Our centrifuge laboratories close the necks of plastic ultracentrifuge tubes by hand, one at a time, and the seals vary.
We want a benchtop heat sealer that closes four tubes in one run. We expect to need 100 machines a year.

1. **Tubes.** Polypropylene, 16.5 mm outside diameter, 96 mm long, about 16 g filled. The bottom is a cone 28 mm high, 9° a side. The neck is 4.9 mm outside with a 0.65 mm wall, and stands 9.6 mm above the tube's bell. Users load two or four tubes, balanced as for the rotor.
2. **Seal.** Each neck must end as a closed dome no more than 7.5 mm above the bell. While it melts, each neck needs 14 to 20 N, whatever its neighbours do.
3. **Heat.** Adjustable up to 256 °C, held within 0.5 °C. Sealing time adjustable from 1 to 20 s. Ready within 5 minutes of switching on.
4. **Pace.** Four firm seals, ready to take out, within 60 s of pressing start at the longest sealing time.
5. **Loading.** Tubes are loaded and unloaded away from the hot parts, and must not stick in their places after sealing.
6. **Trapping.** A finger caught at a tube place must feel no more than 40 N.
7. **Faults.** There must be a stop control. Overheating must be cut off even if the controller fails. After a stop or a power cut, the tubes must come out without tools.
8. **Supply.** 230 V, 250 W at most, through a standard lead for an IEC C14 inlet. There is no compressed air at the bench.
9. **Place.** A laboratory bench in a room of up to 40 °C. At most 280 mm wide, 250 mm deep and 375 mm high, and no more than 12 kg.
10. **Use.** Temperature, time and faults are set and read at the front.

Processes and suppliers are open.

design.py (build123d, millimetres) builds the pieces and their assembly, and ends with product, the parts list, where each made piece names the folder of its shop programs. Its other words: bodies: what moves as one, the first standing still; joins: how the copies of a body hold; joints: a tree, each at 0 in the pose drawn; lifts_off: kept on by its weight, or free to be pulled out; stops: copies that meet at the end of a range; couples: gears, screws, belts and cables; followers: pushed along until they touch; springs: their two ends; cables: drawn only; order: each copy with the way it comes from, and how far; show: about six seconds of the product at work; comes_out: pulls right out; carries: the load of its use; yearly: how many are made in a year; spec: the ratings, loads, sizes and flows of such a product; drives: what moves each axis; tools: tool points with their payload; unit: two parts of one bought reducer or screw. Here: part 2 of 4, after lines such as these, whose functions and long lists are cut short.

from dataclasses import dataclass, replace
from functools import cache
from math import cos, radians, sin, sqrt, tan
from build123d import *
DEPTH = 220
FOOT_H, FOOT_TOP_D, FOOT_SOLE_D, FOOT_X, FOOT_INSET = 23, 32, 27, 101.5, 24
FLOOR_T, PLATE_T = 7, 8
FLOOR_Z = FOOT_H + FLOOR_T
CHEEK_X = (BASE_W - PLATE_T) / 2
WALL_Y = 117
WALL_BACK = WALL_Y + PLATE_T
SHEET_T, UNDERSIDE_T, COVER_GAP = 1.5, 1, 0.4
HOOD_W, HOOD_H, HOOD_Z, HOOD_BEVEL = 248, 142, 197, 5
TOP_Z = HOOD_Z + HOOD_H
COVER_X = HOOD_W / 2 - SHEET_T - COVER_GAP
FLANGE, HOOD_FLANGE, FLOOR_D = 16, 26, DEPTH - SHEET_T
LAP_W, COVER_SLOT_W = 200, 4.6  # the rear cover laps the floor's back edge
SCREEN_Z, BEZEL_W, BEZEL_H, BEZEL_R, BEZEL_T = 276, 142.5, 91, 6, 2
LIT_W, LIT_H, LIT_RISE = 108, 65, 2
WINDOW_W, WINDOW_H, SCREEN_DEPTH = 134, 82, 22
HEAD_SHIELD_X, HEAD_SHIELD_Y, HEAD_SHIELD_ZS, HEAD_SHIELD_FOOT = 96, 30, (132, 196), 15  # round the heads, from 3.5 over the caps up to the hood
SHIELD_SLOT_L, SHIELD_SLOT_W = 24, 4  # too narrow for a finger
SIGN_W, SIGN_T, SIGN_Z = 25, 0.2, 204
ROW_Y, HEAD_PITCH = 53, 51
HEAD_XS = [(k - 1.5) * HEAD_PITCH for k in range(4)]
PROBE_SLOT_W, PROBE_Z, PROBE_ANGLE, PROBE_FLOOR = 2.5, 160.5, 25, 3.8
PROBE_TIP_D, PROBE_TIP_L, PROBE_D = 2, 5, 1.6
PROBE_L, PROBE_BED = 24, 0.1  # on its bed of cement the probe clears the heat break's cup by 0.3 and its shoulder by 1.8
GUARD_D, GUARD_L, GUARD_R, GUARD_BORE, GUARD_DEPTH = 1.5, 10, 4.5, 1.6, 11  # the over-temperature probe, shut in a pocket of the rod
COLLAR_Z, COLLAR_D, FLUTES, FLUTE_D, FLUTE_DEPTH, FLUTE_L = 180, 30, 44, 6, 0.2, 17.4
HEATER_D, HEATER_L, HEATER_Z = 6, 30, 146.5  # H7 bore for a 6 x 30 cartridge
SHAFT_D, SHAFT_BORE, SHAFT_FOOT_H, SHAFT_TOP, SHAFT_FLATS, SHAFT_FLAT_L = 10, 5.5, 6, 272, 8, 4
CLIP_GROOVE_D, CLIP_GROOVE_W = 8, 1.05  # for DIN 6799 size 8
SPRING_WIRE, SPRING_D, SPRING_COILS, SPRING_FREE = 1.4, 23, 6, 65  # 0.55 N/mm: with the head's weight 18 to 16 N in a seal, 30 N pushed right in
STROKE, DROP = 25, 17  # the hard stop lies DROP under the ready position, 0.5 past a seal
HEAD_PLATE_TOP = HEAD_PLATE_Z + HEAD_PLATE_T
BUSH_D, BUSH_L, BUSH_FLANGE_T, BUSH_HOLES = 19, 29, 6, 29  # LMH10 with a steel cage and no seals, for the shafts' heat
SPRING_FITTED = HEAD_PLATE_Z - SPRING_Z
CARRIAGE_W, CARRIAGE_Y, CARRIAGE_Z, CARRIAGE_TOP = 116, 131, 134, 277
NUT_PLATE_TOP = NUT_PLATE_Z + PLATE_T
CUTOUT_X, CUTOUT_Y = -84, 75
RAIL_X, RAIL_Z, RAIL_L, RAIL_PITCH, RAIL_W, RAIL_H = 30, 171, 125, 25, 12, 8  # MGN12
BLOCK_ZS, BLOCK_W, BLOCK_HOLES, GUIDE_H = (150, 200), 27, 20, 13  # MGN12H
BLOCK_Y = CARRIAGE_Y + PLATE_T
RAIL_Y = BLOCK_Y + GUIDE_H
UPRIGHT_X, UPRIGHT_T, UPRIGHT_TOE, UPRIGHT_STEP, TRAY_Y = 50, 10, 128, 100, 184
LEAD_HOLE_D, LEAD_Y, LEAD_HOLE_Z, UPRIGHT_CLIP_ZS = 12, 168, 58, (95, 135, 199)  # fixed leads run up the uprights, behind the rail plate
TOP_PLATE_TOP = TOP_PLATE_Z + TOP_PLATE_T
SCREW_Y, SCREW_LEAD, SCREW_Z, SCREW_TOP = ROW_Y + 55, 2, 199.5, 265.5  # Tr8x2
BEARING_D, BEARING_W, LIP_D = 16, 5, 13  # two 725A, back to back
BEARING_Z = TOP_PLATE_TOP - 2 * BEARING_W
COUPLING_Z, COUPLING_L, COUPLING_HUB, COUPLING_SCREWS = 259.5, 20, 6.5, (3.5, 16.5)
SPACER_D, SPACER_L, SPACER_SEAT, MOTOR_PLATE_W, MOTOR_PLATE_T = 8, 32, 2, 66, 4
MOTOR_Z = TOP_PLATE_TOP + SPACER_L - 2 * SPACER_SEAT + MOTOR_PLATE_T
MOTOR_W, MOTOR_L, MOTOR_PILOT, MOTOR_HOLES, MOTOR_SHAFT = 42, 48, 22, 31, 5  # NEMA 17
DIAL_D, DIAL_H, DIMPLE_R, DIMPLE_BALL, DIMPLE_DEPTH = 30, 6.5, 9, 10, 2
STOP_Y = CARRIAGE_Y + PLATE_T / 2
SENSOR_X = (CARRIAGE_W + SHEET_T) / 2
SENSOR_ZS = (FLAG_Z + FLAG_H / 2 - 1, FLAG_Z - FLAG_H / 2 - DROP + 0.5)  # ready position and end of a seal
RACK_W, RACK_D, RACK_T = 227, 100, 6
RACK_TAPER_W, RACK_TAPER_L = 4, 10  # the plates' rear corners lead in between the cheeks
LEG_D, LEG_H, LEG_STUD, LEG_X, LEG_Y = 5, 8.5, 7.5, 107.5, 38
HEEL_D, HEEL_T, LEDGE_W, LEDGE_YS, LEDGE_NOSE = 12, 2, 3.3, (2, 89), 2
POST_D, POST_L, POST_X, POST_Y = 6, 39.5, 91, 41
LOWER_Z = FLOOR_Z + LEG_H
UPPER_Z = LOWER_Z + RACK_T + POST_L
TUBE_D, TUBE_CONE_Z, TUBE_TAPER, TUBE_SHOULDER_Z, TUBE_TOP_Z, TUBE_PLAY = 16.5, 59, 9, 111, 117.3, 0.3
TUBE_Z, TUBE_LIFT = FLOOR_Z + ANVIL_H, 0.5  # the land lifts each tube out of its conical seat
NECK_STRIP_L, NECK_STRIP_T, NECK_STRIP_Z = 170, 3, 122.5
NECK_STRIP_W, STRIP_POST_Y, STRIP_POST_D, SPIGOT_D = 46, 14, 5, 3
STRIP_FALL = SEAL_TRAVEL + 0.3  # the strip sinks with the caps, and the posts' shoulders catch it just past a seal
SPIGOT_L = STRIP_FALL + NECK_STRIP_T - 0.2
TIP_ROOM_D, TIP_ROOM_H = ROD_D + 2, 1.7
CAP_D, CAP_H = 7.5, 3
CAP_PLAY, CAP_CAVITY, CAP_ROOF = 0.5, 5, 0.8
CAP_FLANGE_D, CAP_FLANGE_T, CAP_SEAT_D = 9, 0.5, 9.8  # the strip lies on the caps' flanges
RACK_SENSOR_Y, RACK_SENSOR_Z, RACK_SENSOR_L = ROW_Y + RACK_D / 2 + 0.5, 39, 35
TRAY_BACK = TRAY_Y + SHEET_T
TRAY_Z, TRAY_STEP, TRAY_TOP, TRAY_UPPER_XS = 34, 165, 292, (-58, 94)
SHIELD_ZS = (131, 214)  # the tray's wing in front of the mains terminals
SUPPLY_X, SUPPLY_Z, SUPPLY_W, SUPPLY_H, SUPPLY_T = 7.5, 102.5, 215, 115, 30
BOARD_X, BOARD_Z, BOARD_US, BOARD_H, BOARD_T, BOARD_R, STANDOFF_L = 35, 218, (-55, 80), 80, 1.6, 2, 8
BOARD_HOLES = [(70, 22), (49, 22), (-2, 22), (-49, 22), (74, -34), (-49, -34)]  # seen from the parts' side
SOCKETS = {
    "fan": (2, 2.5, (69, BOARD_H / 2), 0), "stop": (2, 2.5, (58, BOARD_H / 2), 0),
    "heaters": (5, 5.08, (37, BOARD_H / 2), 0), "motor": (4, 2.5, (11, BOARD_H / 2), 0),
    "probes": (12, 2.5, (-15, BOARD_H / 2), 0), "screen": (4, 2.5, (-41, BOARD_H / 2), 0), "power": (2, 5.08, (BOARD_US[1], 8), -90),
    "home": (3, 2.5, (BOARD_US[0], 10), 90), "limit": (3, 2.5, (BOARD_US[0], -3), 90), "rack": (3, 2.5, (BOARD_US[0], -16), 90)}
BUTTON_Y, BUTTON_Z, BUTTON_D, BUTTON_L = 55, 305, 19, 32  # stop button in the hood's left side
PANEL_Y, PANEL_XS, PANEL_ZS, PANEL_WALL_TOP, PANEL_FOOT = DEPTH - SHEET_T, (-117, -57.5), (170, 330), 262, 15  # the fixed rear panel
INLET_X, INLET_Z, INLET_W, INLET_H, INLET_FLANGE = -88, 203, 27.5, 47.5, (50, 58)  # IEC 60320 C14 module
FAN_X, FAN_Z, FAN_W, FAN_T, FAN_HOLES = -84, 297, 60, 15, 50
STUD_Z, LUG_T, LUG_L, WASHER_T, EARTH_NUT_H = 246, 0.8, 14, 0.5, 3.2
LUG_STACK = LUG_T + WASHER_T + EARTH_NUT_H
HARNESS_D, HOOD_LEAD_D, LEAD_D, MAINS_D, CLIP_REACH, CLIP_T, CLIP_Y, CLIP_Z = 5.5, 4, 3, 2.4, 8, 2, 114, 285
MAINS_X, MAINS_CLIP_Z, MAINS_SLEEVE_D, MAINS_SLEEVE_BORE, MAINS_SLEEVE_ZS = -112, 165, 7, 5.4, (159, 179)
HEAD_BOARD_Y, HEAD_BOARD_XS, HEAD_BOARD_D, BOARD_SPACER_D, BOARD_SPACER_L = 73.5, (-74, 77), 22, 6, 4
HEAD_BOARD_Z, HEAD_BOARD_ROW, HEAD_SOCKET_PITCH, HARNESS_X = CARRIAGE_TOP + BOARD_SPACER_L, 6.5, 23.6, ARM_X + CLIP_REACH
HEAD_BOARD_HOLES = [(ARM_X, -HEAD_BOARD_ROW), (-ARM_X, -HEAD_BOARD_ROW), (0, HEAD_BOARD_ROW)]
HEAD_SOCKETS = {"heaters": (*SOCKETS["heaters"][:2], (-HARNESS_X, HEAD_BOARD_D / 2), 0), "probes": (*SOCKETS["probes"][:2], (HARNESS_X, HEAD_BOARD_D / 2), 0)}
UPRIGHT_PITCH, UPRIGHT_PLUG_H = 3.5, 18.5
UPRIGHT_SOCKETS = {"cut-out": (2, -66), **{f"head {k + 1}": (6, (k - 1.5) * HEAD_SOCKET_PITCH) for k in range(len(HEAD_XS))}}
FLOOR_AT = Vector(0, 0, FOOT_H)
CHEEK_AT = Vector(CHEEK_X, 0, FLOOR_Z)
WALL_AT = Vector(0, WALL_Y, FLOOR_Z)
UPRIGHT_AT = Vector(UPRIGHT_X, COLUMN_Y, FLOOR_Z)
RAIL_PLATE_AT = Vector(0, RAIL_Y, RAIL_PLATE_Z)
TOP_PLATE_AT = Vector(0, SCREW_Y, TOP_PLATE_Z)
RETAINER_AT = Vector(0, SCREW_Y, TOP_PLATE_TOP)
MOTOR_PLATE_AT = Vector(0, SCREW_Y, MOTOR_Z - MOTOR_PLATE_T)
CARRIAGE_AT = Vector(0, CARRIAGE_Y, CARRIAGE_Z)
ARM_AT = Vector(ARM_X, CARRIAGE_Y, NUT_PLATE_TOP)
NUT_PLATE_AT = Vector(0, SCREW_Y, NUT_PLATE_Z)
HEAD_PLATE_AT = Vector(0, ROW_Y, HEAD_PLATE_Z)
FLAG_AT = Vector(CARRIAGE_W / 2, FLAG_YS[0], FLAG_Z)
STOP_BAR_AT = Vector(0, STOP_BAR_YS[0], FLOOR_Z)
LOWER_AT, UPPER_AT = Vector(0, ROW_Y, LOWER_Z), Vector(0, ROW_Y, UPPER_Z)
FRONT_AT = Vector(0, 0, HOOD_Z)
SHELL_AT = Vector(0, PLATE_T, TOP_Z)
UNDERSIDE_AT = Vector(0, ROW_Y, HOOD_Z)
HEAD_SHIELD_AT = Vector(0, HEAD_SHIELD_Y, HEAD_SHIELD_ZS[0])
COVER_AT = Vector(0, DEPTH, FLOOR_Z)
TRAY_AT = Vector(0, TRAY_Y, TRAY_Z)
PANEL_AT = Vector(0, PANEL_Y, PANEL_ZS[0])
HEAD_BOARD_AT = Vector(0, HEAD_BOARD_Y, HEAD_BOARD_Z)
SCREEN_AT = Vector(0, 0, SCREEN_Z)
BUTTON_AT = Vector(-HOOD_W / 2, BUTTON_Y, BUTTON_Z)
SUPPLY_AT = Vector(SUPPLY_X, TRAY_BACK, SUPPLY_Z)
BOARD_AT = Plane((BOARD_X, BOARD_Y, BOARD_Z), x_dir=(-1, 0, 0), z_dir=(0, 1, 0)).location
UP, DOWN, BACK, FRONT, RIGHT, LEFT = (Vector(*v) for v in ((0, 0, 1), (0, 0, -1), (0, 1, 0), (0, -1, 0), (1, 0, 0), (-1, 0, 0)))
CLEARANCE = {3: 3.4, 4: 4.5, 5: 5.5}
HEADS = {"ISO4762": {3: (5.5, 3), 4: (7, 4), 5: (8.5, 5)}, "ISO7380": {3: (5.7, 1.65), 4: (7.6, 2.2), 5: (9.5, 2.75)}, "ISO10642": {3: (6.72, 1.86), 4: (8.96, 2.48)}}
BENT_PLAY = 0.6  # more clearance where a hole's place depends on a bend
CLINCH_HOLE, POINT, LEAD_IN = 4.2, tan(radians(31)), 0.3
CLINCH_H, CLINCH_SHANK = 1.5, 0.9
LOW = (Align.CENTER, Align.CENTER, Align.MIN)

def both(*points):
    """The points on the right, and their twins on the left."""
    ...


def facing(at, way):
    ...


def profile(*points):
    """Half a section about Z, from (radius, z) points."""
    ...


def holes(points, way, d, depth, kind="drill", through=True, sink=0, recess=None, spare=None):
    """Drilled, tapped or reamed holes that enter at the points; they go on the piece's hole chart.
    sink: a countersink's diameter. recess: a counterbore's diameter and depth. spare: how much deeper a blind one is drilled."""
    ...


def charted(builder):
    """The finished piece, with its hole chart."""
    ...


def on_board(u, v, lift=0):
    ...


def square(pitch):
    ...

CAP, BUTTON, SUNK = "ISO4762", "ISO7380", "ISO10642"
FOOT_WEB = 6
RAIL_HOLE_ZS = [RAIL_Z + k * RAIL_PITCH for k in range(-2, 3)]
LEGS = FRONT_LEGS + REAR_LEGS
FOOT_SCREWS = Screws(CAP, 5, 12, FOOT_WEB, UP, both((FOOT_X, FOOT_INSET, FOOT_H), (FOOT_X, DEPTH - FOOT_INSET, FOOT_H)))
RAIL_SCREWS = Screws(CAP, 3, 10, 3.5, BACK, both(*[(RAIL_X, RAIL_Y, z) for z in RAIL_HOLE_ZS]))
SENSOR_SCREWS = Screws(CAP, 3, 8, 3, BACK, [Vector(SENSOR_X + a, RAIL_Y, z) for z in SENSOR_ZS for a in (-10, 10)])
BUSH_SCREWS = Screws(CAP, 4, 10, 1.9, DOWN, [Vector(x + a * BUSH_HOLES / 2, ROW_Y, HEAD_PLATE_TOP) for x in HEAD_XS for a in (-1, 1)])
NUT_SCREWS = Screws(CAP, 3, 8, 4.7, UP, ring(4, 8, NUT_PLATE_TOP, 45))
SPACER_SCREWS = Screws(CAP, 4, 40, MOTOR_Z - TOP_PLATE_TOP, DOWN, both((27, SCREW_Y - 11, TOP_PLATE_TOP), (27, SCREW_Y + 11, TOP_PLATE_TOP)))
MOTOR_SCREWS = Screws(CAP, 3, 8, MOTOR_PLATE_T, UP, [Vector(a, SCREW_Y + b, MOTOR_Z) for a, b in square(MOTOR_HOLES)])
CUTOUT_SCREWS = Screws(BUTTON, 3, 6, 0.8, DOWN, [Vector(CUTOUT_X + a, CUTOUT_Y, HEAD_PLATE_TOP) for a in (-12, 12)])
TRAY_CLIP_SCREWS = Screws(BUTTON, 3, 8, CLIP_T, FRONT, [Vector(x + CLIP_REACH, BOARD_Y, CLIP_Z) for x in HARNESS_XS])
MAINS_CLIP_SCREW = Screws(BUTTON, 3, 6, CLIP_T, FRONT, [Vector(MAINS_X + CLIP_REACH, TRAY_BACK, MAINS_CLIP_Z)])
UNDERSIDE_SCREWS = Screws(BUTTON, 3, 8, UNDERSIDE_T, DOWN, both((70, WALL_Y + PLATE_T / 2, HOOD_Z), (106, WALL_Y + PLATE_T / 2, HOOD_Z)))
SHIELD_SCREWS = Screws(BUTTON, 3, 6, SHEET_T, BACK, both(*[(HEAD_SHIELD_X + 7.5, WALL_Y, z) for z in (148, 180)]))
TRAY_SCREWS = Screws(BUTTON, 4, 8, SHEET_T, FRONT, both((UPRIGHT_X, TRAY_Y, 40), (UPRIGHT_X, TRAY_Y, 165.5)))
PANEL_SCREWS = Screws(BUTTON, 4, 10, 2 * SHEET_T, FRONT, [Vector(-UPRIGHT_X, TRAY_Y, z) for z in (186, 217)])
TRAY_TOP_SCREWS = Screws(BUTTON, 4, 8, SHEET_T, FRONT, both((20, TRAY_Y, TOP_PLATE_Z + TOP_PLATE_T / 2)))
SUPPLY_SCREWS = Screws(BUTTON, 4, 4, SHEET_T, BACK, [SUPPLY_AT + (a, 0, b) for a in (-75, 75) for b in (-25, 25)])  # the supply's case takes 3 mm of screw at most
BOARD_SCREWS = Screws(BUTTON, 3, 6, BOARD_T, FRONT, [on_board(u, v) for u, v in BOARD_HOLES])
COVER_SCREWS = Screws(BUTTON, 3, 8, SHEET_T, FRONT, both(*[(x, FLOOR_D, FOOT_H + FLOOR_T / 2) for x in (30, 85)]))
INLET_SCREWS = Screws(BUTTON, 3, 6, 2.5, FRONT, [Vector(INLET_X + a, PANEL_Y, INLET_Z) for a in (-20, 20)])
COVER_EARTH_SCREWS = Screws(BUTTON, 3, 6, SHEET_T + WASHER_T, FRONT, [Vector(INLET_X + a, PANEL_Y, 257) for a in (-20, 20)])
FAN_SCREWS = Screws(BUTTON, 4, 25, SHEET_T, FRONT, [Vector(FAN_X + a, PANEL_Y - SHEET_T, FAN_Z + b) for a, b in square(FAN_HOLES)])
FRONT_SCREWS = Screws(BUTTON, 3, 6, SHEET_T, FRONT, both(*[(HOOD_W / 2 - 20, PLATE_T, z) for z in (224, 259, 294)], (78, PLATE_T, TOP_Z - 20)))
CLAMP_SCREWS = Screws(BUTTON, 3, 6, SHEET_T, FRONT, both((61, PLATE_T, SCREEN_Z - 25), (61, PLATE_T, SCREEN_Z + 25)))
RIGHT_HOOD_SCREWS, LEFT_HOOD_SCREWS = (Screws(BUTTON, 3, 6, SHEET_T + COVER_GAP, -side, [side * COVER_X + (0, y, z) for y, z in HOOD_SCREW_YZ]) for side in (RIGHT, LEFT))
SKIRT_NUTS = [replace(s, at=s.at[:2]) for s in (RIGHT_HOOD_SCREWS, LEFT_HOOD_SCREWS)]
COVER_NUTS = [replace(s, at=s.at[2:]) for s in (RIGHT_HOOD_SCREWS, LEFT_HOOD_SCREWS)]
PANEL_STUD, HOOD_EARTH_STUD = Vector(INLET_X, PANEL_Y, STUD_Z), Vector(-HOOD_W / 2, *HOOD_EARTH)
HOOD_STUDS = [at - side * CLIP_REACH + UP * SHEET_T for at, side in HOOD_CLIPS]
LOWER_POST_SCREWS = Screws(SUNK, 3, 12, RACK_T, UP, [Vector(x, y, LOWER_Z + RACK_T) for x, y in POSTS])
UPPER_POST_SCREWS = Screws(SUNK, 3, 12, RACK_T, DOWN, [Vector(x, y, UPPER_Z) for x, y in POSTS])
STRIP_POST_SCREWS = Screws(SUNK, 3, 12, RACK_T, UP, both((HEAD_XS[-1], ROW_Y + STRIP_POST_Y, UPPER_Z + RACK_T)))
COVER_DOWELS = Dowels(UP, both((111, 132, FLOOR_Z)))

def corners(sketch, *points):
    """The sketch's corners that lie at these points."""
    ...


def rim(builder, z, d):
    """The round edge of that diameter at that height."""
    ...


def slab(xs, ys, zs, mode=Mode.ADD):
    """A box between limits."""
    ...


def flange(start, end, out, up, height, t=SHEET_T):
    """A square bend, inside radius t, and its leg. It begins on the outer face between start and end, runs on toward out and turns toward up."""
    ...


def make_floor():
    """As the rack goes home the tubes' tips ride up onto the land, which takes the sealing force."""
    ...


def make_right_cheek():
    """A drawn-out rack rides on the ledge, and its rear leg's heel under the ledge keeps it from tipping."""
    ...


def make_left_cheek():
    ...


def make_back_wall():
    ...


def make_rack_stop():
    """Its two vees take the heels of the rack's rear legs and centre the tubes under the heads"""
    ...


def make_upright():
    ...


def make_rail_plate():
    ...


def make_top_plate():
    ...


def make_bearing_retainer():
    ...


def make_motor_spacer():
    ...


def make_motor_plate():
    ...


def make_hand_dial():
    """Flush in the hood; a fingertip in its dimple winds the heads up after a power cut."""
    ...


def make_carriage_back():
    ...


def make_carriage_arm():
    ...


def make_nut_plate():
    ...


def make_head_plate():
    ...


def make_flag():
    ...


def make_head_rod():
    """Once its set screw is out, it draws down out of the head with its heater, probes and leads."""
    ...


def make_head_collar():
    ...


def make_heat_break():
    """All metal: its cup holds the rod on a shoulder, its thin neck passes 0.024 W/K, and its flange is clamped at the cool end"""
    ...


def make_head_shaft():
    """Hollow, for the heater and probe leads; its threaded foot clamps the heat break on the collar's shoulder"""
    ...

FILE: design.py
def make_head_spring():
    with BuildPart() as p:
        Cylinder(SPRING_D / 2, SPRING_FITTED, align=LOW)
        Hole(SPRING_D / 2 - SPRING_WIRE)
    return p.part


# ---------------------------------------------------------------- rack
def tube_radius(z):
    """The radius of a tube's cone at that height over the bench."""
    return TUBE_D / 2 - (TUBE_CONE_Z - z) * tan(radians(TUBE_TAPER))


def rack_plan():
    """The outline of both rack plates."""
    x, y = RACK_W / 2, RACK_D / 2
    right = [(x, -y), (x, y - RACK_TAPER_L), (x - RACK_TAPER_W, y)]
    return Face(Wire.make_polygon(right + [(-a, b) for a, b in reversed(right)]))


def make_lower_plate():
    """Its conical seats carry the tubes only while the rack is out, so no seal wedges them in."""
    with BuildPart() as p:
        extrude(rack_plan(), RACK_T, dir=UP)
        with GridLocations(HEAD_PITCH, 0, len(HEAD_XS), 1):
            Cone(tube_radius(LOWER_Z + TUBE_LIFT), tube_radius(LOWER_Z + TUBE_LIFT + RACK_T), RACK_T, align=LOW, mode=Mode.SUBTRACT)
        LOWER_POST_SCREWS.clear(LOWER_AT)
        holes([q - LOWER_AT for q in LEGS], UP, 3, RACK_T, "tap")
    return charted(p)


def make_upper_plate():
    with BuildPart() as p:
        extrude(rack_plan(), RACK_T, dir=UP)
        with GridLocations(HEAD_PITCH, 0, len(HEAD_XS), 1):
            Hole((TUBE_D + TUBE_PLAY) / 2)
        chamfer(rim(p, RACK_T, TUBE_D + TUBE_PLAY), LEAD_IN)
        for screws in (UPPER_POST_SCREWS, STRIP_POST_SCREWS):
            screws.clear(UPPER_AT)
    return charted(p)


def make_rack_post():
    with BuildPart() as p:
        Cylinder(POST_D / 2, POST_L, align=LOW)
        chamfer(p.edges().filter_by(GeomType.CIRCLE), LEAD_IN)
        holes([(0, 0, 0)], UP, 3, 7, "tap", through=False)
        holes([(0, 0, POST_L)], DOWN, 3, 7, "tap", through=False)
    return charted(p)


LEG_RELIEF_D, LEG_RELIEF_W, LEG_EDGE, SOLE_EDGE = 2.3, 1.3, 0.4, 0.7


def make_rack_leg():
    with BuildPart() as p:
        Cylinder(LEG_D / 2, LEG_H, align=LOW)
        Cylinder(LEG_RELIEF_D / 2, LEG_H + LEG_RELIEF_W, align=LOW)
        with Locations((0, 0, LEG_H + LEG_RELIEF_W)):
            Cylinder(3 / 2, LEG_STUD - LEG_RELIEF_W, align=LOW)  # M3
        chamfer(rim(p, LEG_H + LEG_STUD, 3), LEG_EDGE)
        chamfer(rim(p, 0, LEG_D), SOLE_EDGE)
    return p.part


def make_rear_leg():
    """Its heel runs under the cheek's ledge"""
    leg = make_rack_leg()
    with BuildPart() as p:
        add(leg)
        Cylinder(HEEL_D / 2, HEEL_T, align=LOW)
        chamfer(rim(p, 0, HEEL_D), SOLE_EDGE)
        chamfer(rim(p, HEEL_T, HEEL_D), LEG_EDGE)
    return p.part


STRIP_POST_L = NECK_STRIP_Z - STRIP_FALL - UPPER_Z - RACK_T


def make_strip_post():
    """Stands behind an outer tube; the neck strip slides on its spigot, and lifts off"""
    with BuildPart() as p:
        Cylinder(STRIP_POST_D / 2, STRIP_POST_L, align=LOW)
        Cylinder(SPIGOT_D / 2, STRIP_POST_L + SPIGOT_L, align=LOW)
        chamfer(rim(p, STRIP_POST_L + SPIGOT_L, SPIGOT_D), 0.5)
        holes([(0, 0, 0)], UP, 3, 7, "tap", through=False)
    return charted(p)


def make_neck_strip():
    """Lies on the caps' flanges and sinks with them. When the rods lift it stays: it holds each cap down with 0.15 N and draws its heat, so the plugs set in 15 s."""
    with BuildPart() as p:
        with BuildSketch():
            RectangleRounded(NECK_STRIP_L, NECK_STRIP_W, 1)
        extrude(amount=NECK_STRIP_T)
        with Locations(*[(x, 0, NECK_STRIP_T - TIP_ROOM_H) for x in HEAD_XS]):
            Cylinder(TIP_ROOM_D / 2, TIP_ROOM_H, align=LOW, mode=Mode.SUBTRACT)  # no rod reaches the strip, even over an empty place
        with Locations(*[(x, 0, 0) for x in HEAD_XS]):
            Cylinder(CAP_SEAT_D / 2, CAP_FLANGE_T, align=LOW, mode=Mode.SUBTRACT)
        holes([(x, 0, 0) for x in HEAD_XS], UP, CAP_D + CAP_PLAY, NECK_STRIP_T)
        holes([(q.X, STRIP_POST_Y, 0) for q in STRIP_POST_SCREWS.at], UP, SPIGOT_D + 0.4, NECK_STRIP_T)
    return charted(p)


CAP_L, CAP_EDGE = NECK_STRIP_T + CAP_H, 1
DOME_Z = CAP_L - CAP_ROOF - CAP_CAVITY / 2


def make_cap():
    """Slips over a neck; its domed cavity moulds the melt into a plug, and its flange carries the neck strip, which chills it."""
    with BuildPart() as p:
        Cylinder(CAP_D / 2, CAP_L, align=LOW)
        Cylinder(CAP_FLANGE_D / 2, CAP_FLANGE_T, align=LOW)
        fillet(rim(p, CAP_L, CAP_D), CAP_EDGE)
        Cylinder(CAP_CAVITY / 2, DOME_Z, align=LOW, mode=Mode.SUBTRACT)
        chamfer(rim(p, 0, CAP_CAVITY), LEAD_IN)
        with Locations((0, 0, DOME_Z)):
            Sphere(CAP_CAVITY / 2, mode=Mode.SUBTRACT)
    return p.part


# ---------------------------------------------------------------- covers
def make_hood_front():
    with BuildPart() as p:
        with BuildSketch(Plane.XZ) as face:
            Rectangle(HOOD_W, HOOD_H, align=(Align.CENTER, Align.MIN))
            fillet(face.vertices().group_by(Axis.Y)[-1], 2 * SHEET_T)
            with Locations((0, SCREEN_Z - HOOD_Z)):
                RectangleRounded(WINDOW_W, WINDOW_H, 5.5, mode=Mode.SUBTRACT)
        extrude(amount=-PLATE_T)
        with BuildSketch():
            with Locations((-HOOD_W / 2, 0), (HOOD_W / 2, 0)):
                RegularPolygon(HOOD_BEVEL, 4)
        extrude(amount=HOOD_H, mode=Mode.SUBTRACT)
        FRONT_SCREWS.tap(FRONT_AT, spare=0.9)
    return charted(p)


def make_hood_shell():
    """Top and sides in one bent sheet; three flanges carry the front."""
    t, bend, half, deep = SHEET_T, 2 * SHEET_T, HOOD_W / 2, DEPTH - PLATE_T
    top_tab, side_tab = (-86, 86), (216 - TOP_Z, 302 - TOP_Z)
    with BuildPart() as p:
        slab((bend - half, half - bend), (0, deep), (-t, 0))
        slab((top_tab[0] - t, top_tab[1] + t), (0, bend + t), (-t, 0), Mode.SUBTRACT)
        slab(top_tab, (bend, bend + t), (-t, 0))
        flange((top_tab[0], bend, 0), (top_tab[1], bend, 0), FRONT, DOWN, HOOD_FLANGE)
        for out in (LEFT, RIGHT):
            x, skin = out.X * half, (out.X * half, out.X * (half - t))
            flange((out.X * (half - bend), 0, 0), (out.X * (half - bend), deep, 0), out, DOWN, HOOD_H)
            slab(skin, (0, bend + t), (side_tab[0] - t, side_tab[1] + t), Mode.SUBTRACT)
            slab(skin, (bend, bend + t), side_tab)
            flange((x, bend, side_tab[0]), (x, bend, side_tab[1]), FRONT, -out, HOOD_FLANGE)
        holes([(0, SCREW_Y - PLATE_T, 0)], DOWN, DIAL_D + 2, t)  # for the hand dial
        holes([BUTTON_AT - SHELL_AT], RIGHT, BUTTON_D + 0.3, t)  # for the stop button
        holes([q - SHELL_AT for q in HOOD_STUDS], DOWN, 3, t)  # flush studs for the cable clips and the earth
        holes([HOOD_EARTH_STUD - SHELL_AT], RIGHT, 4, t)
        for screws in (FRONT_SCREWS, RIGHT_HOOD_SCREWS, LEFT_HOOD_SCREWS):
            screws.clear(SHELL_AT, play=BENT_PLAY)
    return charted(p)


def make_underside_plate():
    t, half, front, back = UNDERSIDE_T, COVER_X - 2 * UNDERSIDE_T, PLATE_T + 0.3 + 2 * UNDERSIDE_T - ROW_Y, WALL_BACK - ROW_Y
    with BuildPart() as p:
        slab((-half, half), (front, back), (0, t))
        flange((-104, front, 0), (104, front, 0), FRONT, UP, 10, t)
        for out in (LEFT, RIGHT):
            flange((out.X * half, front + 3, 0), (out.X * half, back, 0), out, UP, FLANGE + 1, t)
        with GridLocations(HEAD_PITCH, 0, len(HEAD_XS), 1):
            Hole(COLLAR_D / 2 + 1)
        UNDERSIDE_SCREWS.clear(UNDERSIDE_AT, play=BENT_PLAY)
        for nuts in SKIRT_NUTS:
            nuts.clinch(UNDERSIDE_AT, t)
    return charted(p)


def make_head_shield():
    """Keeps hands off the heads' hot sides; it draws out to the front when a rod is changed"""
    t, half, deep, high = SHEET_T, HEAD_SHIELD_X - 2 * SHEET_T, WALL_Y - HEAD_SHIELD_Y, HEAD_SHIELD_ZS[1] - HEAD_SHIELD_ZS[0]
    with BuildPart() as p:
        slab((-half, half), (0, t), (0, high))
        for out in (LEFT, RIGHT):
            x, back = out.X * (HEAD_SHIELD_X - t), deep - 2 * t
            flange((out.X * half, 0, 0), (out.X * half, 0, high), out, BACK, back)
            flange((x, back, 0), (x, back, high), BACK, out, HEAD_SHIELD_FOOT)
        with BuildSketch(Plane.XZ):
            with Locations((0, high / 2)):
                with GridLocations(8, 30, 22, 2):
                    SlotOverall(SHIELD_SLOT_L, SHIELD_SLOT_W, rotation=90)
        extrude(amount=-t, mode=Mode.SUBTRACT)
        with BuildSketch(Plane.YZ):
            with Locations((deep / 2, high / 2)):
                with GridLocations(8, 30, 9, 2):
                    SlotOverall(SHIELD_SLOT_L, SHIELD_SLOT_W, rotation=90)
        extrude(amount=HEAD_SHIELD_X, both=True, mode=Mode.SUBTRACT)
        SHIELD_SCREWS.clear(HEAD_SHIELD_AT, play=BENT_PLAY)
    return charted(p)


def make_rear_cover():
    """Carries no lead. It slides on from behind, under the hood: its bottom flanges fork round two dowels, and its lap is screwed to the floor's edge"""
    t, bend, deep, tab = SHEET_T, 2 * SHEET_T, DEPTH - WALL_BACK - COVER_GAP, 178 - DEPTH
    half, high, sides = COVER_X - bend, TOP_Z - SHEET_T - 0.3 - FLOOR_Z, TOP_Z - 8 - FLOOR_Z
    with BuildPart() as p:
        slab((-half, half), (-t, 0), (0, high))
        slab((-LAP_W / 2, LAP_W / 2), (-t, 0), (-FLOOR_T, 0))
        for out in (LEFT, RIGHT):
            x, skin = out.X * COVER_X, (out.X * COVER_X, out.X * (COVER_X - t))
            flange((out.X * half, 0, 0), (out.X * half, 0, sides), out, FRONT, deep)
            slab(skin, (-deep, tab + t), (0, bend + t), Mode.SUBTRACT)
            slab(skin, (-deep, tab), (bend, bend + t))
            flange((x, -deep, bend), (x, tab, bend), DOWN, -out, FLANGE + 2)
        with BuildSketch():
            with Locations(*[(q.X, -deep) for q in COVER_DOWELS.at]):
                SlotOverall(2 * (COVER_DOWELS.at[0].Y - DEPTH + deep + COVER_SLOT_W), COVER_SLOT_W, rotation=90)
        extrude(amount=t, mode=Mode.SUBTRACT)
        with BuildSketch(Plane.XZ):
            with Locations((INLET_X, INLET_Z - FLOOR_Z)):
                RectangleRounded(*[size + 2 for size in INLET_FLANGE], 6)
            with Locations((FAN_X, FAN_Z - FLOOR_Z)):
                RectangleRounded(FAN_W, FAN_W, 4)
            with Locations((SUPPLY_X + 15, SUPPLY_Z - FLOOR_Z)):
                with GridLocations(9, 48, 16, 2):
                    SlotOverall(40, 3.5, rotation=90)  # air inlet at the supply
        extrude(amount=t, mode=Mode.SUBTRACT)
        COVER_SCREWS.clear(COVER_AT)
        COVER_EARTH_SCREWS.clear(COVER_AT, play=BENT_PLAY)
        for nuts in COVER_NUTS:
            nuts.clinch(COVER_AT)
    return charted(p)


def make_rear_panel():
    """Stays on the frame with the inlet, the earth stud and the fan; its wall stands between the mains terminals and the control board"""
    t, bend, (left, wall), deep = SHEET_T, 2 * SHEET_T, PANEL_XS, PANEL_Y - TRAY_BACK
    high, wall_top = PANEL_ZS[1] - PANEL_ZS[0], PANEL_WALL_TOP - PANEL_ZS[0]
    with BuildPart() as p:
        slab((left, wall - bend), (-t, 0), (0, high))
        slab((left, FAN_X + FAN_W / 2 + 3), (-t, 0), (wall_top + t, high))
        slab((wall - bend - t, wall), (-t, 0), (wall_top, wall_top + t), Mode.SUBTRACT)  # bend relief
        fillet(p.edges().filter_by(Axis.Y).group_by(Axis.Z)[-1] + p.edges().filter_by(Axis.Y).group_by(Axis.X)[0].sort_by(Axis.Z)[:1], 3)
        flange((wall - bend, 0, 0), (wall - bend, 0, wall_top), RIGHT, FRONT, deep - bend)
        flange((wall - t, bend - deep, 0), (wall - t, bend - deep, wall_top), FRONT, RIGHT, PANEL_FOOT)
        with BuildSketch(Plane.YZ.offset(wall)):
            with Locations((-deep / 2, on_board(*SOCKETS["power"][2]).Z - PANEL_ZS[0])):
                RectangleRounded(19, 18, 3)  # the 24 V plug draws out through here
        extrude(amount=-t, mode=Mode.SUBTRACT)
        with BuildSketch(Plane.XZ):
            with Locations((INLET_X, INLET_Z - PANEL_ZS[0])):
                RectangleRounded(INLET_W, INLET_H, 1)
            for k, length in enumerate((54, 54, 50, 42, 26)):
                with Locations(*{(FAN_X + side * 6 * k, FAN_Z - PANEL_ZS[0]) for side in (-1, 1)}):
                    SlotOverall(length, 3.5, rotation=90)  # fan outlet
        extrude(amount=t, mode=Mode.SUBTRACT)
        holes([PANEL_STUD - PANEL_AT], FRONT, 4, t)
        for screws in (FAN_SCREWS, PANEL_SCREWS):
            screws.clear(PANEL_AT)
        for nuts in (INLET_SCREWS, COVER_EARTH_SCREWS):
            nuts.clinch(PANEL_AT)
    return charted(p)


STANDOFFS = [Vector(q.X, TRAY_Y, q.Z) for q in BOARD_SCREWS.at + TRAY_CLIP_SCREWS.at]


def make_tray():
    """Carries the supply and the control board; its wing shuts the mains wires off from the drive and the 24 V leads"""
    with BuildPart() as p:
        with BuildSketch(Plane.XZ) as face:
            with Locations((SUPPLY_X, 0)):
                Rectangle(SUPPLY_W, TRAY_STEP - TRAY_Z, align=(Align.CENTER, Align.MIN))
            with Locations((TRAY_UPPER_XS[0], 0)):
                Rectangle(TRAY_UPPER_XS[1] - TRAY_UPPER_XS[0], TRAY_TOP - TRAY_Z, align=Align.MIN)
            with Locations((PANEL_XS[0], SHIELD_ZS[0] - TRAY_Z)):
                Rectangle(-PANEL_XS[0], SHIELD_ZS[1] - SHIELD_ZS[0], align=Align.MIN)
            fillet(face.vertices(), 4)
        extrude(amount=-SHEET_T)
        for screws in (TRAY_SCREWS, TRAY_TOP_SCREWS, SUPPLY_SCREWS):
            screws.clear(TRAY_AT)
        holes([q - TRAY_AT for q in PANEL_SCREWS.at], BACK, CLEARANCE[4], SHEET_T)
        holes([q - TRAY_AT for q in STANDOFFS], BACK, CLINCH_HOLE, SHEET_T)
        MAINS_CLIP_SCREW.clinch(TRAY_AT)
    return charted(p)


def make_screen_clamp():
    """Screwed to the screen's back, it bears on the hood front"""
    with BuildPart() as p:
        with BuildSketch():
            with Locations((5, 0)):
                RectangleRounded(22, 12, 2)
            Circle(CLEARANCE[3] / 2, mode=Mode.SUBTRACT)
        extrude(amount=SHEET_T)
    return p.part


def make_control_board():
    with BuildPart() as p:
        with BuildSketch():
            with Locations((BOARD_US[0], 0)):
                RectangleRounded(BOARD_US[1] - BOARD_US[0], BOARD_H, BOARD_R, align=(Align.MIN, Align.CENTER))
            with Locations(*BOARD_HOLES):
                Circle(3.2 / 2, mode=Mode.SUBTRACT)
        extrude(amount=BOARD_T)
    return p.part


def make_head_board():
    """Its copper bridges the heaters' common pole and sorts the heads' leads into the two harnesses"""
    with BuildPart() as p:
        with BuildSketch():
            with Locations((HEAD_BOARD_XS[0], 0)):
                RectangleRounded(HEAD_BOARD_XS[1] - HEAD_BOARD_XS[0], HEAD_BOARD_D, BOARD_R, align=(Align.MIN, Align.CENTER))
            with Locations(*HEAD_BOARD_HOLES):
                Circle(3.2 / 2, mode=Mode.SUBTRACT)
        extrude(amount=BOARD_T)
    return p.part

# ---------------------------------------------------------------- standard parts
KEYS = {CAP: {3: 2.5, 4: 3, 5: 4}, BUTTON: {3: 2, 4: 2.5, 5: 3}, SUNK: {3: 2, 4: 2.5}}
NUT_FLATS = {3: 5.5, 4: 7, 5: 8, 8: 13, BUTTON_D: 22}


def socket(flats, top, depth):
    extrude(Pos(0, 0, top) * Face(Wire.make_polygon([Vector(flats / sqrt(3), 0).rotate(Axis.Z, 60 * k) for k in range(6)])), depth, dir=DOWN, mode=Mode.SUBTRACT)


@cache
def make_screw(kind, d, length):
    across, high = HEADS[kind][d]
    r, tip = across / 2, 0.12 * d
    head = {CAP: [(d / 2, 0), (r, 0), (r, 0.9 * high), (0.9 * r, high), (0, high)], SUNK: [(d / 2, -high), (r, 0), (0, 0)],
            BUTTON: [(d / 2, 0), (r, 0), (r, 0.15 * high), (0.85 * r, 0.55 * high), (0.5 * r, high), (0, high)]}[kind]
    with BuildPart() as p:
        revolve(profile((0, -length), (d / 2 - tip, -length), (d / 2, tip - length), *head))
        socket(KEYS[kind][d], head[-1][1], 0.6 * high)
    return p.part


@cache
def make_set_screw(length):
    with BuildPart() as p:
        revolve(profile((0, -length), (1.15, -length), (1.5, 0.35 - length), (1.5, 0), (0, 0)))
        socket(1.5, 0, 1.2)
    return p.part


@cache
def make_nut(d, high, bolt=0):
    """A hexagon nut; with bolt, a hexagon bolt of that length."""
    r, edge = NUT_FLATS[d] / 2, min(0.1 * d, 0.8)
    with BuildPart() as p:
        with BuildSketch():
            RegularPolygon(r, 6, major_radius=False)
        extrude(amount=high)
        revolve(profile((0, 0), (r - 0.02, 0), (1.17 * r, edge), (1.17 * r, high - edge), (r - 0.02, high), (0, high)), mode=Mode.INTERSECT)
        if bolt:
            revolve(profile((0, -bolt), (0.38 * d, -bolt), (d / 2, 0.12 * d - bolt), (d / 2, 0), (0, 0)))
        else:
            Hole(d / 2)
    return p.part


@cache
def make_lock_nut(d, hexagon, high):
    """A nut with a nylon insert."""
    with BuildPart() as p:
        add(make_nut(d, hexagon))
        with Locations((0, 0, hexagon)):
            Cone(0.47 * NUT_FLATS[d], 0.4 * NUT_FLATS[d], high - hexagon, align=LOW)
        Hole(d / 2)
    return p.part


@cache
def make_dowel(d, length):
    with BuildPart() as p:
        Cylinder(d / 2, length, align=LOW)
        chamfer(p.edges().filter_by(GeomType.CIRCLE), d / 10)
    return p.part


@cache
def make_sleeve(outside, bore, length):
    """A bearing ring, a washer, a spacer, a sleeve or a clinch standoff."""
    with BuildPart() as p:
        Cylinder(outside / 2, length, align=LOW)
        Hole(bore / 2)
    return p.part


@cache
def make_clinch_nut():
    with BuildPart() as p:
        revolve(profile((1.5, -CLINCH_SHANK), (CLINCH_HOLE / 2, -CLINCH_SHANK), (CLINCH_HOLE / 2, 0), (3.15, 0), (3.15, CLINCH_H), (1.5, CLINCH_H)))
    return p.part


@cache
def make_stud(d, length):
    with BuildPart() as p:
        Cylinder(d / 2, length, align=LOW)
        chamfer(rim(p, length, d), 0.12 * d)
    return p.part


def make_e_clip():
    with BuildPart() as p:
        with BuildSketch():
            Circle(8)
            Circle(CLIP_GROOVE_D / 2, mode=Mode.SUBTRACT)
            Polygon((3.25, 0), (3.25, 3), (3.8, 8), (-3.8, 8), (-3.25, 3), (-3.25, 0), align=None, mode=Mode.SUBTRACT)
        extrude(amount=1)
    return p.part


# ---------------------------------------------------------------- bought units
def make_foot():
    with BuildPart() as p:
        Cone(FOOT_SOLE_D / 2, FOOT_TOP_D / 2, FOOT_H, align=LOW)
        fillet(rim(p, 0, FOOT_SOLE_D), 2.5)
        Cylinder(6.5, FOOT_H - FOOT_WEB, align=LOW, mode=Mode.SUBTRACT)
        Hole(CLEARANCE[5] / 2)
    return p.part


def make_tube():
    """Bell top and conical bottom; the rim of its neck lies in the cap's dome. Its origin is on the bench."""
    r, neck, wall, dome = TUBE_D / 2, CAP_CAVITY / 2 - 0.05, 0.65, NECK_STRIP_Z + DOME_Z
    on_dome = lambda x: (x, dome + sqrt((CAP_CAVITY / 2) ** 2 - x * x))
    with BuildPart() as p:
        with BuildSketch(Plane.XZ) as half:
            with BuildLine():
                Polyline(on_dome(neck), (neck, TUBE_TOP_Z), (6.1, TUBE_TOP_Z), (6.3, TUBE_SHOULDER_Z + 2.6), (r, TUBE_SHOULDER_Z), (r, TUBE_CONE_Z), (tube_radius(TUBE_Z), TUBE_Z), (0, TUBE_Z),
                         (0, TUBE_Z + 1.2), (tube_radius(TUBE_Z) - 1, TUBE_Z + 1.2), (r - wall, TUBE_CONE_Z), (r - wall, TUBE_SHOULDER_Z - 0.2), (5.6, TUBE_SHOULDER_Z + 2.4),
                         (4.2, TUBE_TOP_Z - 1), (neck - wall, TUBE_TOP_Z - wall), on_dome(neck - wall))
                RadiusArc(on_dome(neck - wall), on_dome(neck), CAP_CAVITY / 2)
            make_face()
            fillet(corners(half, (6.1, TUBE_TOP_Z)), 3)
            fillet(corners(half, (tube_radius(TUBE_Z), TUBE_Z)), 1.5)
        revolve()
    return p.part


GLASS_T = 3


def make_screen_case():
    with BuildPart() as p:
        with BuildSketch(Plane.XZ):
            RectangleRounded(BEZEL_W, BEZEL_H, BEZEL_R)
        extrude(amount=BEZEL_T)
        chamfer(p.faces().sort_by(Axis.Y)[0].edges(), 0.6)
        with BuildSketch(Plane.XZ):
            RectangleRounded(WINDOW_W - 0.6, WINDOW_H - 0.6, 5.5)
        extrude(amount=-PLATE_T)
        with BuildSketch(Plane.XZ):
            RectangleRounded(104, 70, 4)
        extrude(amount=-SCREEN_DEPTH)
        slab((32, 46), (SCREEN_DEPTH, SCREEN_DEPTH + 4), (21, 27))  # keyed plug
        slab((-LIT_W / 2, LIT_W / 2), (-BEZEL_T, GLASS_T - BEZEL_T + 0.3), (LIT_RISE - LIT_H / 2, LIT_RISE + LIT_H / 2), Mode.SUBTRACT)
        CLAMP_SCREWS.tap(SCREEN_AT, spare=0.5)
    return charted(p)


def make_screen_glass():
    with BuildPart() as p:
        Box(LIT_W, GLASS_T, LIT_H, align=(Align.CENTER, Align.MIN, Align.CENTER))
    return p.part


def make_warning_sign():
    """A self-adhesive label with the hot-surface symbol printed on it."""
    with BuildPart() as p:
        extrude(Face(Wire.make_polygon([(-SIGN_W / 2, 0, 0), (SIGN_W / 2, 0, 0), (0, 0, SIGN_W * sqrt(3) / 2)])), SIGN_T, dir=FRONT)
        fillet(p.edges().filter_by(Axis.Y), 1.5)
    return p.part


def make_rail():
    with BuildPart() as p:
        Box(RAIL_W, RAIL_H, RAIL_L, align=(Align.CENTER, Align.MAX, Align.CENTER))
        for side in (-1, 1):
            slab((side * (RAIL_W / 2 - 1), side * RAIL_W), (-6.5, -4.5), (-RAIL_L, RAIL_L), Mode.SUBTRACT)  # raceways
        with Locations(*[facing((0, -RAIL_H, z - RAIL_Z), FRONT) for z in RAIL_HOLE_ZS]):
            CounterBoreHole(3.5 / 2, 3, RAIL_H - RAIL_SCREWS.grip)
    return p.part


def make_block():
    play, long = 0.02, (-22.7, 22.7)
    with BuildPart() as p:
        slab((-BLOCK_W / 2, BLOCK_W / 2), (0, 10), (-16.2, 16.2))
        slab((-13, 13), (0.5, 10), long)  # end caps and wipers
        slab((-RAIL_W / 2 - play, RAIL_W / 2 + play), (GUIDE_H - RAIL_H - 0.3, 10), long, Mode.SUBTRACT)
        for side in (-1, 1):
            slab((side * (RAIL_W / 2 - 1 + play), side * 7), (GUIDE_H - 6.5 + play, GUIDE_H - 4.5 - play), long)  # ball rows
        holes([(a, 0, b) for a, b in square(BLOCK_HOLES)], BACK, 3, 4, "tap", through=False, spare=0.5)
    return charted(p)


def make_linear_bearing():
    with BuildPart() as p:
        with BuildSketch():
            Circle(20)
            Polygon((20, -6), (20, 6), (6, 12.5), (-6, 12.5), (-20, 6), (-20, -6), (-6, -12.5), (6, -12.5), align=None, mode=Mode.INTERSECT)
        extrude(amount=BUSH_FLANGE_T)
        with Locations((0, 0, BUSH_FLANGE_T - BUSH_L)):
            Cylinder(BUSH_D / 2, BUSH_L, align=LOW)
        Hole(SHAFT_D / 2 + 0.01)
        with Locations((-BUSH_HOLES / 2, 0, BUSH_FLANGE_T), (BUSH_HOLES / 2, 0, BUSH_FLANGE_T)):
            CounterBoreHole(CLEARANCE[4] / 2, 3.75, BUSH_FLANGE_T - BUSH_SCREWS.grip)
    return p.part


JOURNAL_D, DRIVE_END_D, FLAT = 5, 4, 0.5


def make_lead_screw():
    """Tr8x2, with a bearing journal, an M5 thread and a flatted drive end; z = 0 at its shoulder."""
    top, neck = SCREW_TOP - BEARING_Z, COUPLING_Z - 0.5 - BEARING_Z
    with BuildPart() as p:
        revolve(profile((0, SCREW_Z - BEARING_Z), (3.4, SCREW_Z - BEARING_Z), (4, SCREW_Z + 0.6 - BEARING_Z), (4, 0), (JOURNAL_D / 2, 0), (JOURNAL_D / 2, neck - 0.5),
                        (DRIVE_END_D / 2, neck), (DRIVE_END_D / 2, top - 0.4), (DRIVE_END_D / 2 - 0.4, top), (0, top)))
        slab((-3, 3), (DRIVE_END_D / 2 - FLAT, 3), (neck + 1, top), Mode.SUBTRACT)
    return p.part


NUT_FLANGE_T = 3.5


def make_lead_nut():
    with BuildPart() as p:
        Cylinder(11, NUT_FLANGE_T, align=LOW)
        with Locations((0, 0, -PLATE_T)):
            Cylinder(5.1, PLATE_T + NUT_FLANGE_T + 1.5, align=LOW)
        Hole(4.03)
        NUT_SCREWS.tap(Vector(0, SCREW_Y, NUT_PLATE_TOP), through=NUT_FLANGE_T)
    return charted(p)


def make_coupling():
    with BuildPart() as p:
        Cylinder(9.5, COUPLING_L, align=LOW)
        Hole(DRIVE_END_D / 2 + 0.01)
        with Locations((0, 0, COUPLING_HUB)):
            Cylinder(MOTOR_SHAFT / 2 + 0.01, COUPLING_L, align=LOW, mode=Mode.SUBTRACT)
            Cylinder(3, COUPLING_L - 2 * COUPLING_HUB, align=LOW, mode=Mode.SUBTRACT)  # the beam is free between the hubs
        for z in (7.5, 9.2, 10.9, 12.6):
            revolve(profile((7.5, z - 0.2), (10, z - 0.2), (10, z + 0.2), (7.5, z + 0.2)), mode=Mode.SUBTRACT)  # beam cuts
        holes([(0, 9.5, z) for z in COUPLING_SCREWS], FRONT, 3, 8.5, "tap")
    return charted(p)


ROTOR_D, MOTOR_PLUG = 22, Vector(0, MOTOR_W / 2 + 6, MOTOR_L - 6)


def make_motor():
    with BuildPart() as p:
        for z0, z1, corner in ((0, 9, 4), (9, MOTOR_L - 11, 6), (MOTOR_L - 11, MOTOR_L, 4)):  # end bell, laminations, end bell
            with BuildSketch(Plane.XY.offset(z0)) as plan:
                Rectangle(MOTOR_W, MOTOR_W)
                chamfer(plan.vertices(), corner)
            extrude(amount=z1 - z0)
        with Locations((0, 0, -2)):
            Cylinder(MOTOR_PILOT / 2, 2, align=LOW)
        slab((-8, 8), (MOTOR_W / 2, MOTOR_PLUG.Y), (MOTOR_PLUG.Z - 3, MOTOR_PLUG.Z + 3))  # keyed plug
        Hole(MOTOR_SHAFT / 2 + 0.02)
        with Locations((0, 0, 8)):
            Cylinder(ROTOR_D / 2 + 0.1, MOTOR_L - 18, align=LOW, mode=Mode.SUBTRACT)
        MOTOR_SCREWS.tap(Vector(0, SCREW_Y, MOTOR_Z))
    return charted(p)


def make_motor_rotor():
    low, high = COUPLING_Z + COUPLING_L - COUPLING_HUB - MOTOR_Z, TOP_Z - 0.3 - MOTOR_Z
    with BuildPart() as p:
        with Locations((0, 0, low)):
            Cylinder(MOTOR_SHAFT / 2, high - low, align=LOW)
        chamfer(p.edges().filter_by(GeomType.CIRCLE), 0.4)
        with Locations((0, 0, 8.05)):
            Cylinder(ROTOR_D / 2, MOTOR_L - 18.1, align=LOW)
        for ends in ((low, -3), (MOTOR_L + 1, high)):
            slab((-3, 3), (MOTOR_SHAFT / 2 - FLAT, 3), ends, Mode.SUBTRACT)
    return p.part


def make_heater():
    with BuildPart() as p:
        Cylinder(HEATER_D / 2 - 0.02, HEATER_L, align=LOW)
    return p.part


def make_stop_button():
    """z = 0 under its bezel."""
    with BuildPart() as p:
        Cone(11, 9.5, 1.8, align=LOW)
        Cylinder(7.5, 2.4, align=LOW)
        with Locations((0, 0, -BUTTON_L)):
            Cylinder(8, BUTTON_L, align=LOW)  # keyed plug, its lead at the side
        with Locations((0, 0, -BUTTON_L / 2)):
            Cylinder(BUTTON_D / 2, BUTTON_L / 2, align=LOW)  # M19x1
    return p.part


def make_grommet():
    """Keeps the leads off the edge of the shaft's bore; z = 0 under its flange."""
    with BuildPart() as p:
        revolve(profile((2.15, -5), (SHAFT_BORE / 2 + 0.1, -5), (SHAFT_BORE / 2 + 0.1, 0), (3.8, 0), (3.8, 1), (2.15, 1)))
    return p.part


def make_lead_grommet():
    """Slit, so it goes round the lead once the plug is through; z = 0 under its flange."""
    with BuildPart() as p:
        Cylinder(LEAD_HOLE_D / 2 + 2, 1.5, align=LOW)
        with Locations((0, 0, -UPRIGHT_T)):
            Cylinder(LEAD_HOLE_D / 2 + 0.1, UPRIGHT_T, align=LOW)
        Hole(LEAD_D / 2 + 0.3)
    return p.part


def make_probe():
    with BuildPart() as p:
        Cylinder(PROBE_TIP_D / 2, PROBE_TIP_L, align=LOW)
        fillet(rim(p, 0, PROBE_TIP_D), 0.8)
        with Locations((0, 0, PROBE_TIP_L)):
            Cylinder(PROBE_D / 2, PROBE_L - PROBE_TIP_L, align=LOW)
    return p.part


def make_guard_probe():
    with BuildPart() as p:
        Cylinder(GUARD_D / 2, GUARD_L, align=LOW)
    return p.part


def make_optical_sensor():
    with BuildPart() as p:
        slab((-13, 13), (-SENSOR_SCREWS.grip, 0), (-4, 4))
        slab((-6.7, 6.7), (-12, 0), (-4, 4))
        slab((-2.5, 2.5), (-12, -3.5), (-4, 4), Mode.SUBTRACT)
        with Locations(*[facing((q.X - SENSOR_X, 0, 0), BACK) for q in SENSOR_SCREWS.at[:2]]):
            Hole(1.6)
    return p.part


def make_rack_sensor():
    with BuildPart() as p:
        Cylinder(4, RACK_SENSOR_L, align=LOW)
        chamfer(p.edges().filter_by(GeomType.CIRCLE), 0.6)
    return p.part


def make_cutout():
    with BuildPart() as p:
        with BuildSketch():
            SlotOverall(31, 7)
            with Locations(*[(q.X - CUTOUT_X, 0) for q in CUTOUT_SCREWS.at]):
                Circle(1.6, mode=Mode.SUBTRACT)
        extrude(amount=CUTOUT_SCREWS.grip)
        Cylinder(8, 11, align=LOW)
        Cylinder(2.2, 16, align=LOW)  # reset button
        for side in (-1, 1):
            slab((side * 1.5, side * 6), (0, 14), (8.6, 9.4))
    return p.part


def clip_lift(d):
    return d / 2 + 1.05


@cache
def make_cable_clip(d):
    """A nylon P-clip: its screw at the origin, the cable along y at +x."""
    with BuildPart() as p:
        slab((-4, CLIP_REACH), (-4, 4), (0, CLIP_T))
        with Locations(facing((CLIP_REACH, 0, clip_lift(d)), BACK)):
            Cylinder(clip_lift(d) - 0.02, 8)
            Hole(d / 2 + 0.05)
        Hole(CLEARANCE[3] / 2)
    return p.part


@cache
def make_lug(d):
    """A crimped ring terminal; its wire leaves along +x."""
    with BuildPart() as p:
        Cylinder(d / 2 + 2, LUG_T, align=LOW)
        slab((0, LUG_L), (-1.5, 1.5), (0, LUG_T))
        with Locations(facing((LUG_L - 7, 0, 2), RIGHT)):
            Cylinder(1.9, 7, align=LOW)
        Hole(d / 2 + 0.1)
    return p.part


def make_supply():
    w, h = SUPPLY_W / 2, SUPPLY_H / 2
    with BuildPart() as p:
        slab((-w, w), (0, SUPPLY_T), (-h, h))
        slab((-w, 14 - w), (5, SUPPLY_T), (2 - h, h - 2), Mode.SUBTRACT)
        slab((-w, 13 - w), (5, 19), (-39, 48))  # covered barrier terminals
        with Locations(facing((w - 50, SUPPLY_T, 10), BACK)):
            with PolarLocations(18, 12):
                Box(18, 4, 3, mode=Mode.SUBTRACT)  # its own fan
        SUPPLY_SCREWS.tap(SUPPLY_AT, spare=0.5)
    return charted(p)


INLET_TABS = {"L": -15, "N": -5, "earth": 15}


def make_inlet():
    t = INLET_SCREWS.grip
    with BuildPart() as p:
        with BuildSketch(Plane.XZ):
            RectangleRounded(*INLET_FLANGE, 5)
        extrude(amount=-t)
        with BuildSketch(Plane.XZ):
            RectangleRounded(INLET_W - 0.5, INLET_H - 0.5, 1)
        extrude(amount=22)
        with BuildSketch(Plane.XZ.offset(-t)) as mouth:
            with Locations((0, 13)):
                Rectangle(24, 16)
            chamfer(mouth.vertices().group_by(Axis.Y)[-1], 4.5)
        extrude(amount=16, mode=Mode.SUBTRACT)
        for x, z in ((-7, 11), (7, 11), (0, 15)):
            slab((x - 1, x + 1), (t - 16, t - 3), (z - 2, z + 2))  # pins
        slab((-11, 11), (t, t + 1), (-5, 2))  # fuse drawer
        slab((-9, 9), (t, t + 3), (-21, -9))  # rocker
        for z in INLET_TABS.values():
            slab((-4, 4), (-30, -22), (z - 1.5, z + 1.5))  # insulated flag terminals
        INLET_SCREWS.clear(Vector(INLET_X, PANEL_Y, INLET_Z))
    return charted(p)


def make_fan():
    with BuildPart() as p:
        with BuildSketch():
            RectangleRounded(FAN_W, FAN_W, 4)
            Circle(FAN_W / 2 - 1.5, mode=Mode.SUBTRACT)
            with GridLocations(FAN_HOLES, FAN_HOLES, 2, 2):
                Circle(CLEARANCE[4] / 2, mode=Mode.SUBTRACT)
        extrude(amount=FAN_T)
        Cylinder(12, FAN_T - 1, align=LOW)
        Box(FAN_W - 1, 3, 2, align=LOW)
        Box(3, FAN_W - 1, 2, align=LOW)
        with PolarLocations(19, 7):
            with Locations(Location((0, 0, 8.5), (40, 0, 0))):
                Box(16, 11, 0.8)
    return p.part


def plug_size(pitch):
    """How far the plug stands out over the board's edge, and the height of its wires."""
    return (10, 5) if pitch > 5 else (2.5, 3.2)


@cache
def make_connector(poles, pitch):
    """A keyed header with its plug; the mouth at the origin faces +y."""
    half, out = poles * pitch / 2, plug_size(pitch)[0]
    with BuildPart() as p:
        slab((-half - 1.1, half + 1.1), (-11.5, 0), (0, 8.6 if pitch > 5 else 6.1))
        slab((-half, half), (0, out), (0.5, 14 if pitch > 5 else 5.6))
    return p.part


@cache
def make_upright_connector(poles):
    """A keyed header with its screw-terminal plug; the middle of its row of pins is the origin."""
    half = poles * UPRIGHT_PITCH / 2
    with BuildPart() as p:
        slab((-half - 0.7, half + 0.7), (-3, 4.25), (0, 9.2))
        slab((-half, half), (-3, 8.1), (9.2, UPRIGHT_PLUG_H))
    return p.part


def head_socket_place(name):
    u, v = HEAD_SOCKETS[name][2] if name in HEAD_SOCKETS else (UPRIGHT_SOCKETS[name][1], -HEAD_BOARD_ROW)
    return Pos(HEAD_BOARD_AT + (u, v, BOARD_T))


def socket_place(name):
    _, _, (u, v), turn = SOCKETS[name]
    return BOARD_AT * Pos(u, v, BOARD_T) * Rot(0, 0, turn)


def connectors(*names):
    return [socket_place(name) * make_connector(*SOCKETS[name][:2]) for name in names]


MAINS_Y = TRAY_BACK + clip_lift(MAINS_SLEEVE_D)
# Each earth lug: where it lies, the way its stud points and the way its wire leaves
EARTH_LUGS = [*[(PANEL_STUD + FRONT * (SHEET_T + k * LUG_STACK), FRONT, LEFT.rotate(Axis.Y, -45 * k)) for k in (0, 1)], (HOOD_EARTH_STUD + RIGHT * SHEET_T, RIGHT, BACK)]


def lying(at, normal, along):
    return Plane(at, x_dir=along, z_dir=normal).location


if __name__ == "__main__":
    heads = [Pos(x, ROW_Y) for x in HEAD_XS]
    rods = [head * Rot(0, 0, PROBE_ANGLE) for head in heads]
    spindle = Pos(0, SCREW_Y)
    foot, upright, rail, block, arm, spacer = make_foot(), make_upright(), make_rail(), make_block(), make_carriage_arm(), make_motor_spacer()
    rod, collar, shaft, spring, heater, probe = make_head_rod(), make_head_collar(), make_head_shaft(), make_head_spring(), make_heater(), make_probe()
    heat_break, bush, clip, rear_leg, strip_post = make_heat_break(), make_linear_bearing(), make_e_clip(), make_rear_leg(), make_strip_post()
    post, leg, tube, cap, clamp, sensor = make_rack_post(), make_rack_leg(), make_tube(), make_cap(), make_screen_clamp(), make_optical_sensor()
    screen, motor, nut, coupling, supply = make_screen_case(), make_motor(), make_lead_nut(), make_coupling(), make_supply()
    guard, board_spacer = make_guard_probe(), make_sleeve(BOARD_SPACER_D, 3.2, BOARD_SPACER_L)
    assembly = Compound(children=[
        Pos(FLOOR_AT) * make_floor(),  # Floor-1
        Pos(CHEEK_AT) * make_right_cheek(),  # Right cheek-1
        Pos(-CHEEK_X, 0, FLOOR_Z) * make_left_cheek(),  # Left cheek-1
        Pos(WALL_AT) * make_back_wall(),  # Back wall-1
        *[Pos(q.X, q.Y) * foot for q in FOOT_SCREWS.at],  # Foot
        Pos(STOP_BAR_AT) * make_rack_stop(),  # Rack stop-1
        *[Pos(q) * upright for q in both(UPRIGHT_AT)],  # Upright
        Pos(RAIL_PLATE_AT) * make_rail_plate(),  # Rail plate-1
        Pos(TOP_PLATE_AT) * make_top_plate(),  # Top plate-1
        *[Pos(q) * rail for q in both((RAIL_X, RAIL_Y, RAIL_Z))],  # Rail
        *[Pos(q) * make_nut(5, 3.5, 25) for q in both((UPRIGHT_X, STOP_Y, CARRIAGE_Z - DROP - 3.5))],  # Stop bolt
        *[Pos(q) * make_nut(5, 4.7) for q in both((UPRIGHT_X, STOP_Y, UPRIGHT_STEP))],  # Stop nut
        *[Pos(SENSOR_X, RAIL_Y, z) * sensor for z in SENSOR_ZS],  # Optical sensor
        *[spindle * Pos(0, 0, BEARING_Z + k * BEARING_W) * make_sleeve(BEARING_D, 9.2, BEARING_W) for k in (0, 1)],  # Bearing outer ring
        *[spindle * Pos(0, 0, BEARING_Z + k * BEARING_W) * make_sleeve(8.5, JOURNAL_D, BEARING_W) for k in (0, 1)],  # Bearing inner ring
        Pos(RETAINER_AT) * make_bearing_retainer(),  # Bearing retainer-1
        spindle * Pos(0, 0, BEARING_Z) * make_lead_screw(),  # Lead screw-1
        spindle * Pos(0, 0, NUT_PLATE_TOP) * nut,  # Lead nut-1
        spindle * Pos(0, 0, TOP_PLATE_TOP) * make_lock_nut(5, 4.7, 6.2),  # Lock nut-1
        spindle * Pos(0, 0, COUPLING_Z) * coupling,  # Coupling-1
        *[facing((0, SCREW_Y + d / 2 - FLAT + 6, COUPLING_Z + z), BACK) * make_set_screw(6) for d, z in zip((DRIVE_END_D, MOTOR_SHAFT), COUPLING_SCREWS)],  # Coupling screw
        *[Pos(q + DOWN * SPACER_SEAT) * spacer for q in SPACER_SCREWS.at],  # Motor spacer
        Pos(MOTOR_PLATE_AT) * make_motor_plate(),  # Motor plate-1
        spindle * Pos(0, 0, MOTOR_Z) * motor,  # Motor-1
        spindle * Pos(0, 0, MOTOR_Z) * make_motor_rotor(),  # Motor rotor-1
        spindle * Pos(0, 0, TOP_Z - DIAL_H) * make_hand_dial(),  # Hand dial-1
        facing((0, SCREW_Y + MOTOR_SHAFT / 2 - FLAT + 12, TOP_Z - DIAL_H / 2), BACK) * make_set_screw(12),  # Dial screw-1
        *[Pos(q) * block for q in both(*[(RAIL_X, BLOCK_Y, z) for z in BLOCK_ZS])],  # Rail block
        Pos(CARRIAGE_AT) * make_carriage_back(),  # Carriage back-1
        *[Pos(q) * arm for q in both(ARM_AT)],  # Carriage arm
        Pos(NUT_PLATE_AT) * make_nut_plate(),  # Nut plate-1
        Pos(HEAD_PLATE_AT) * make_head_plate(),  # Head plate-1
        Pos(FLAG_AT) * make_flag(),  # Flag-1
        *[head * Pos(0, 0, HEAD_PLATE_TOP) * bush for head in heads],  # Linear bearing
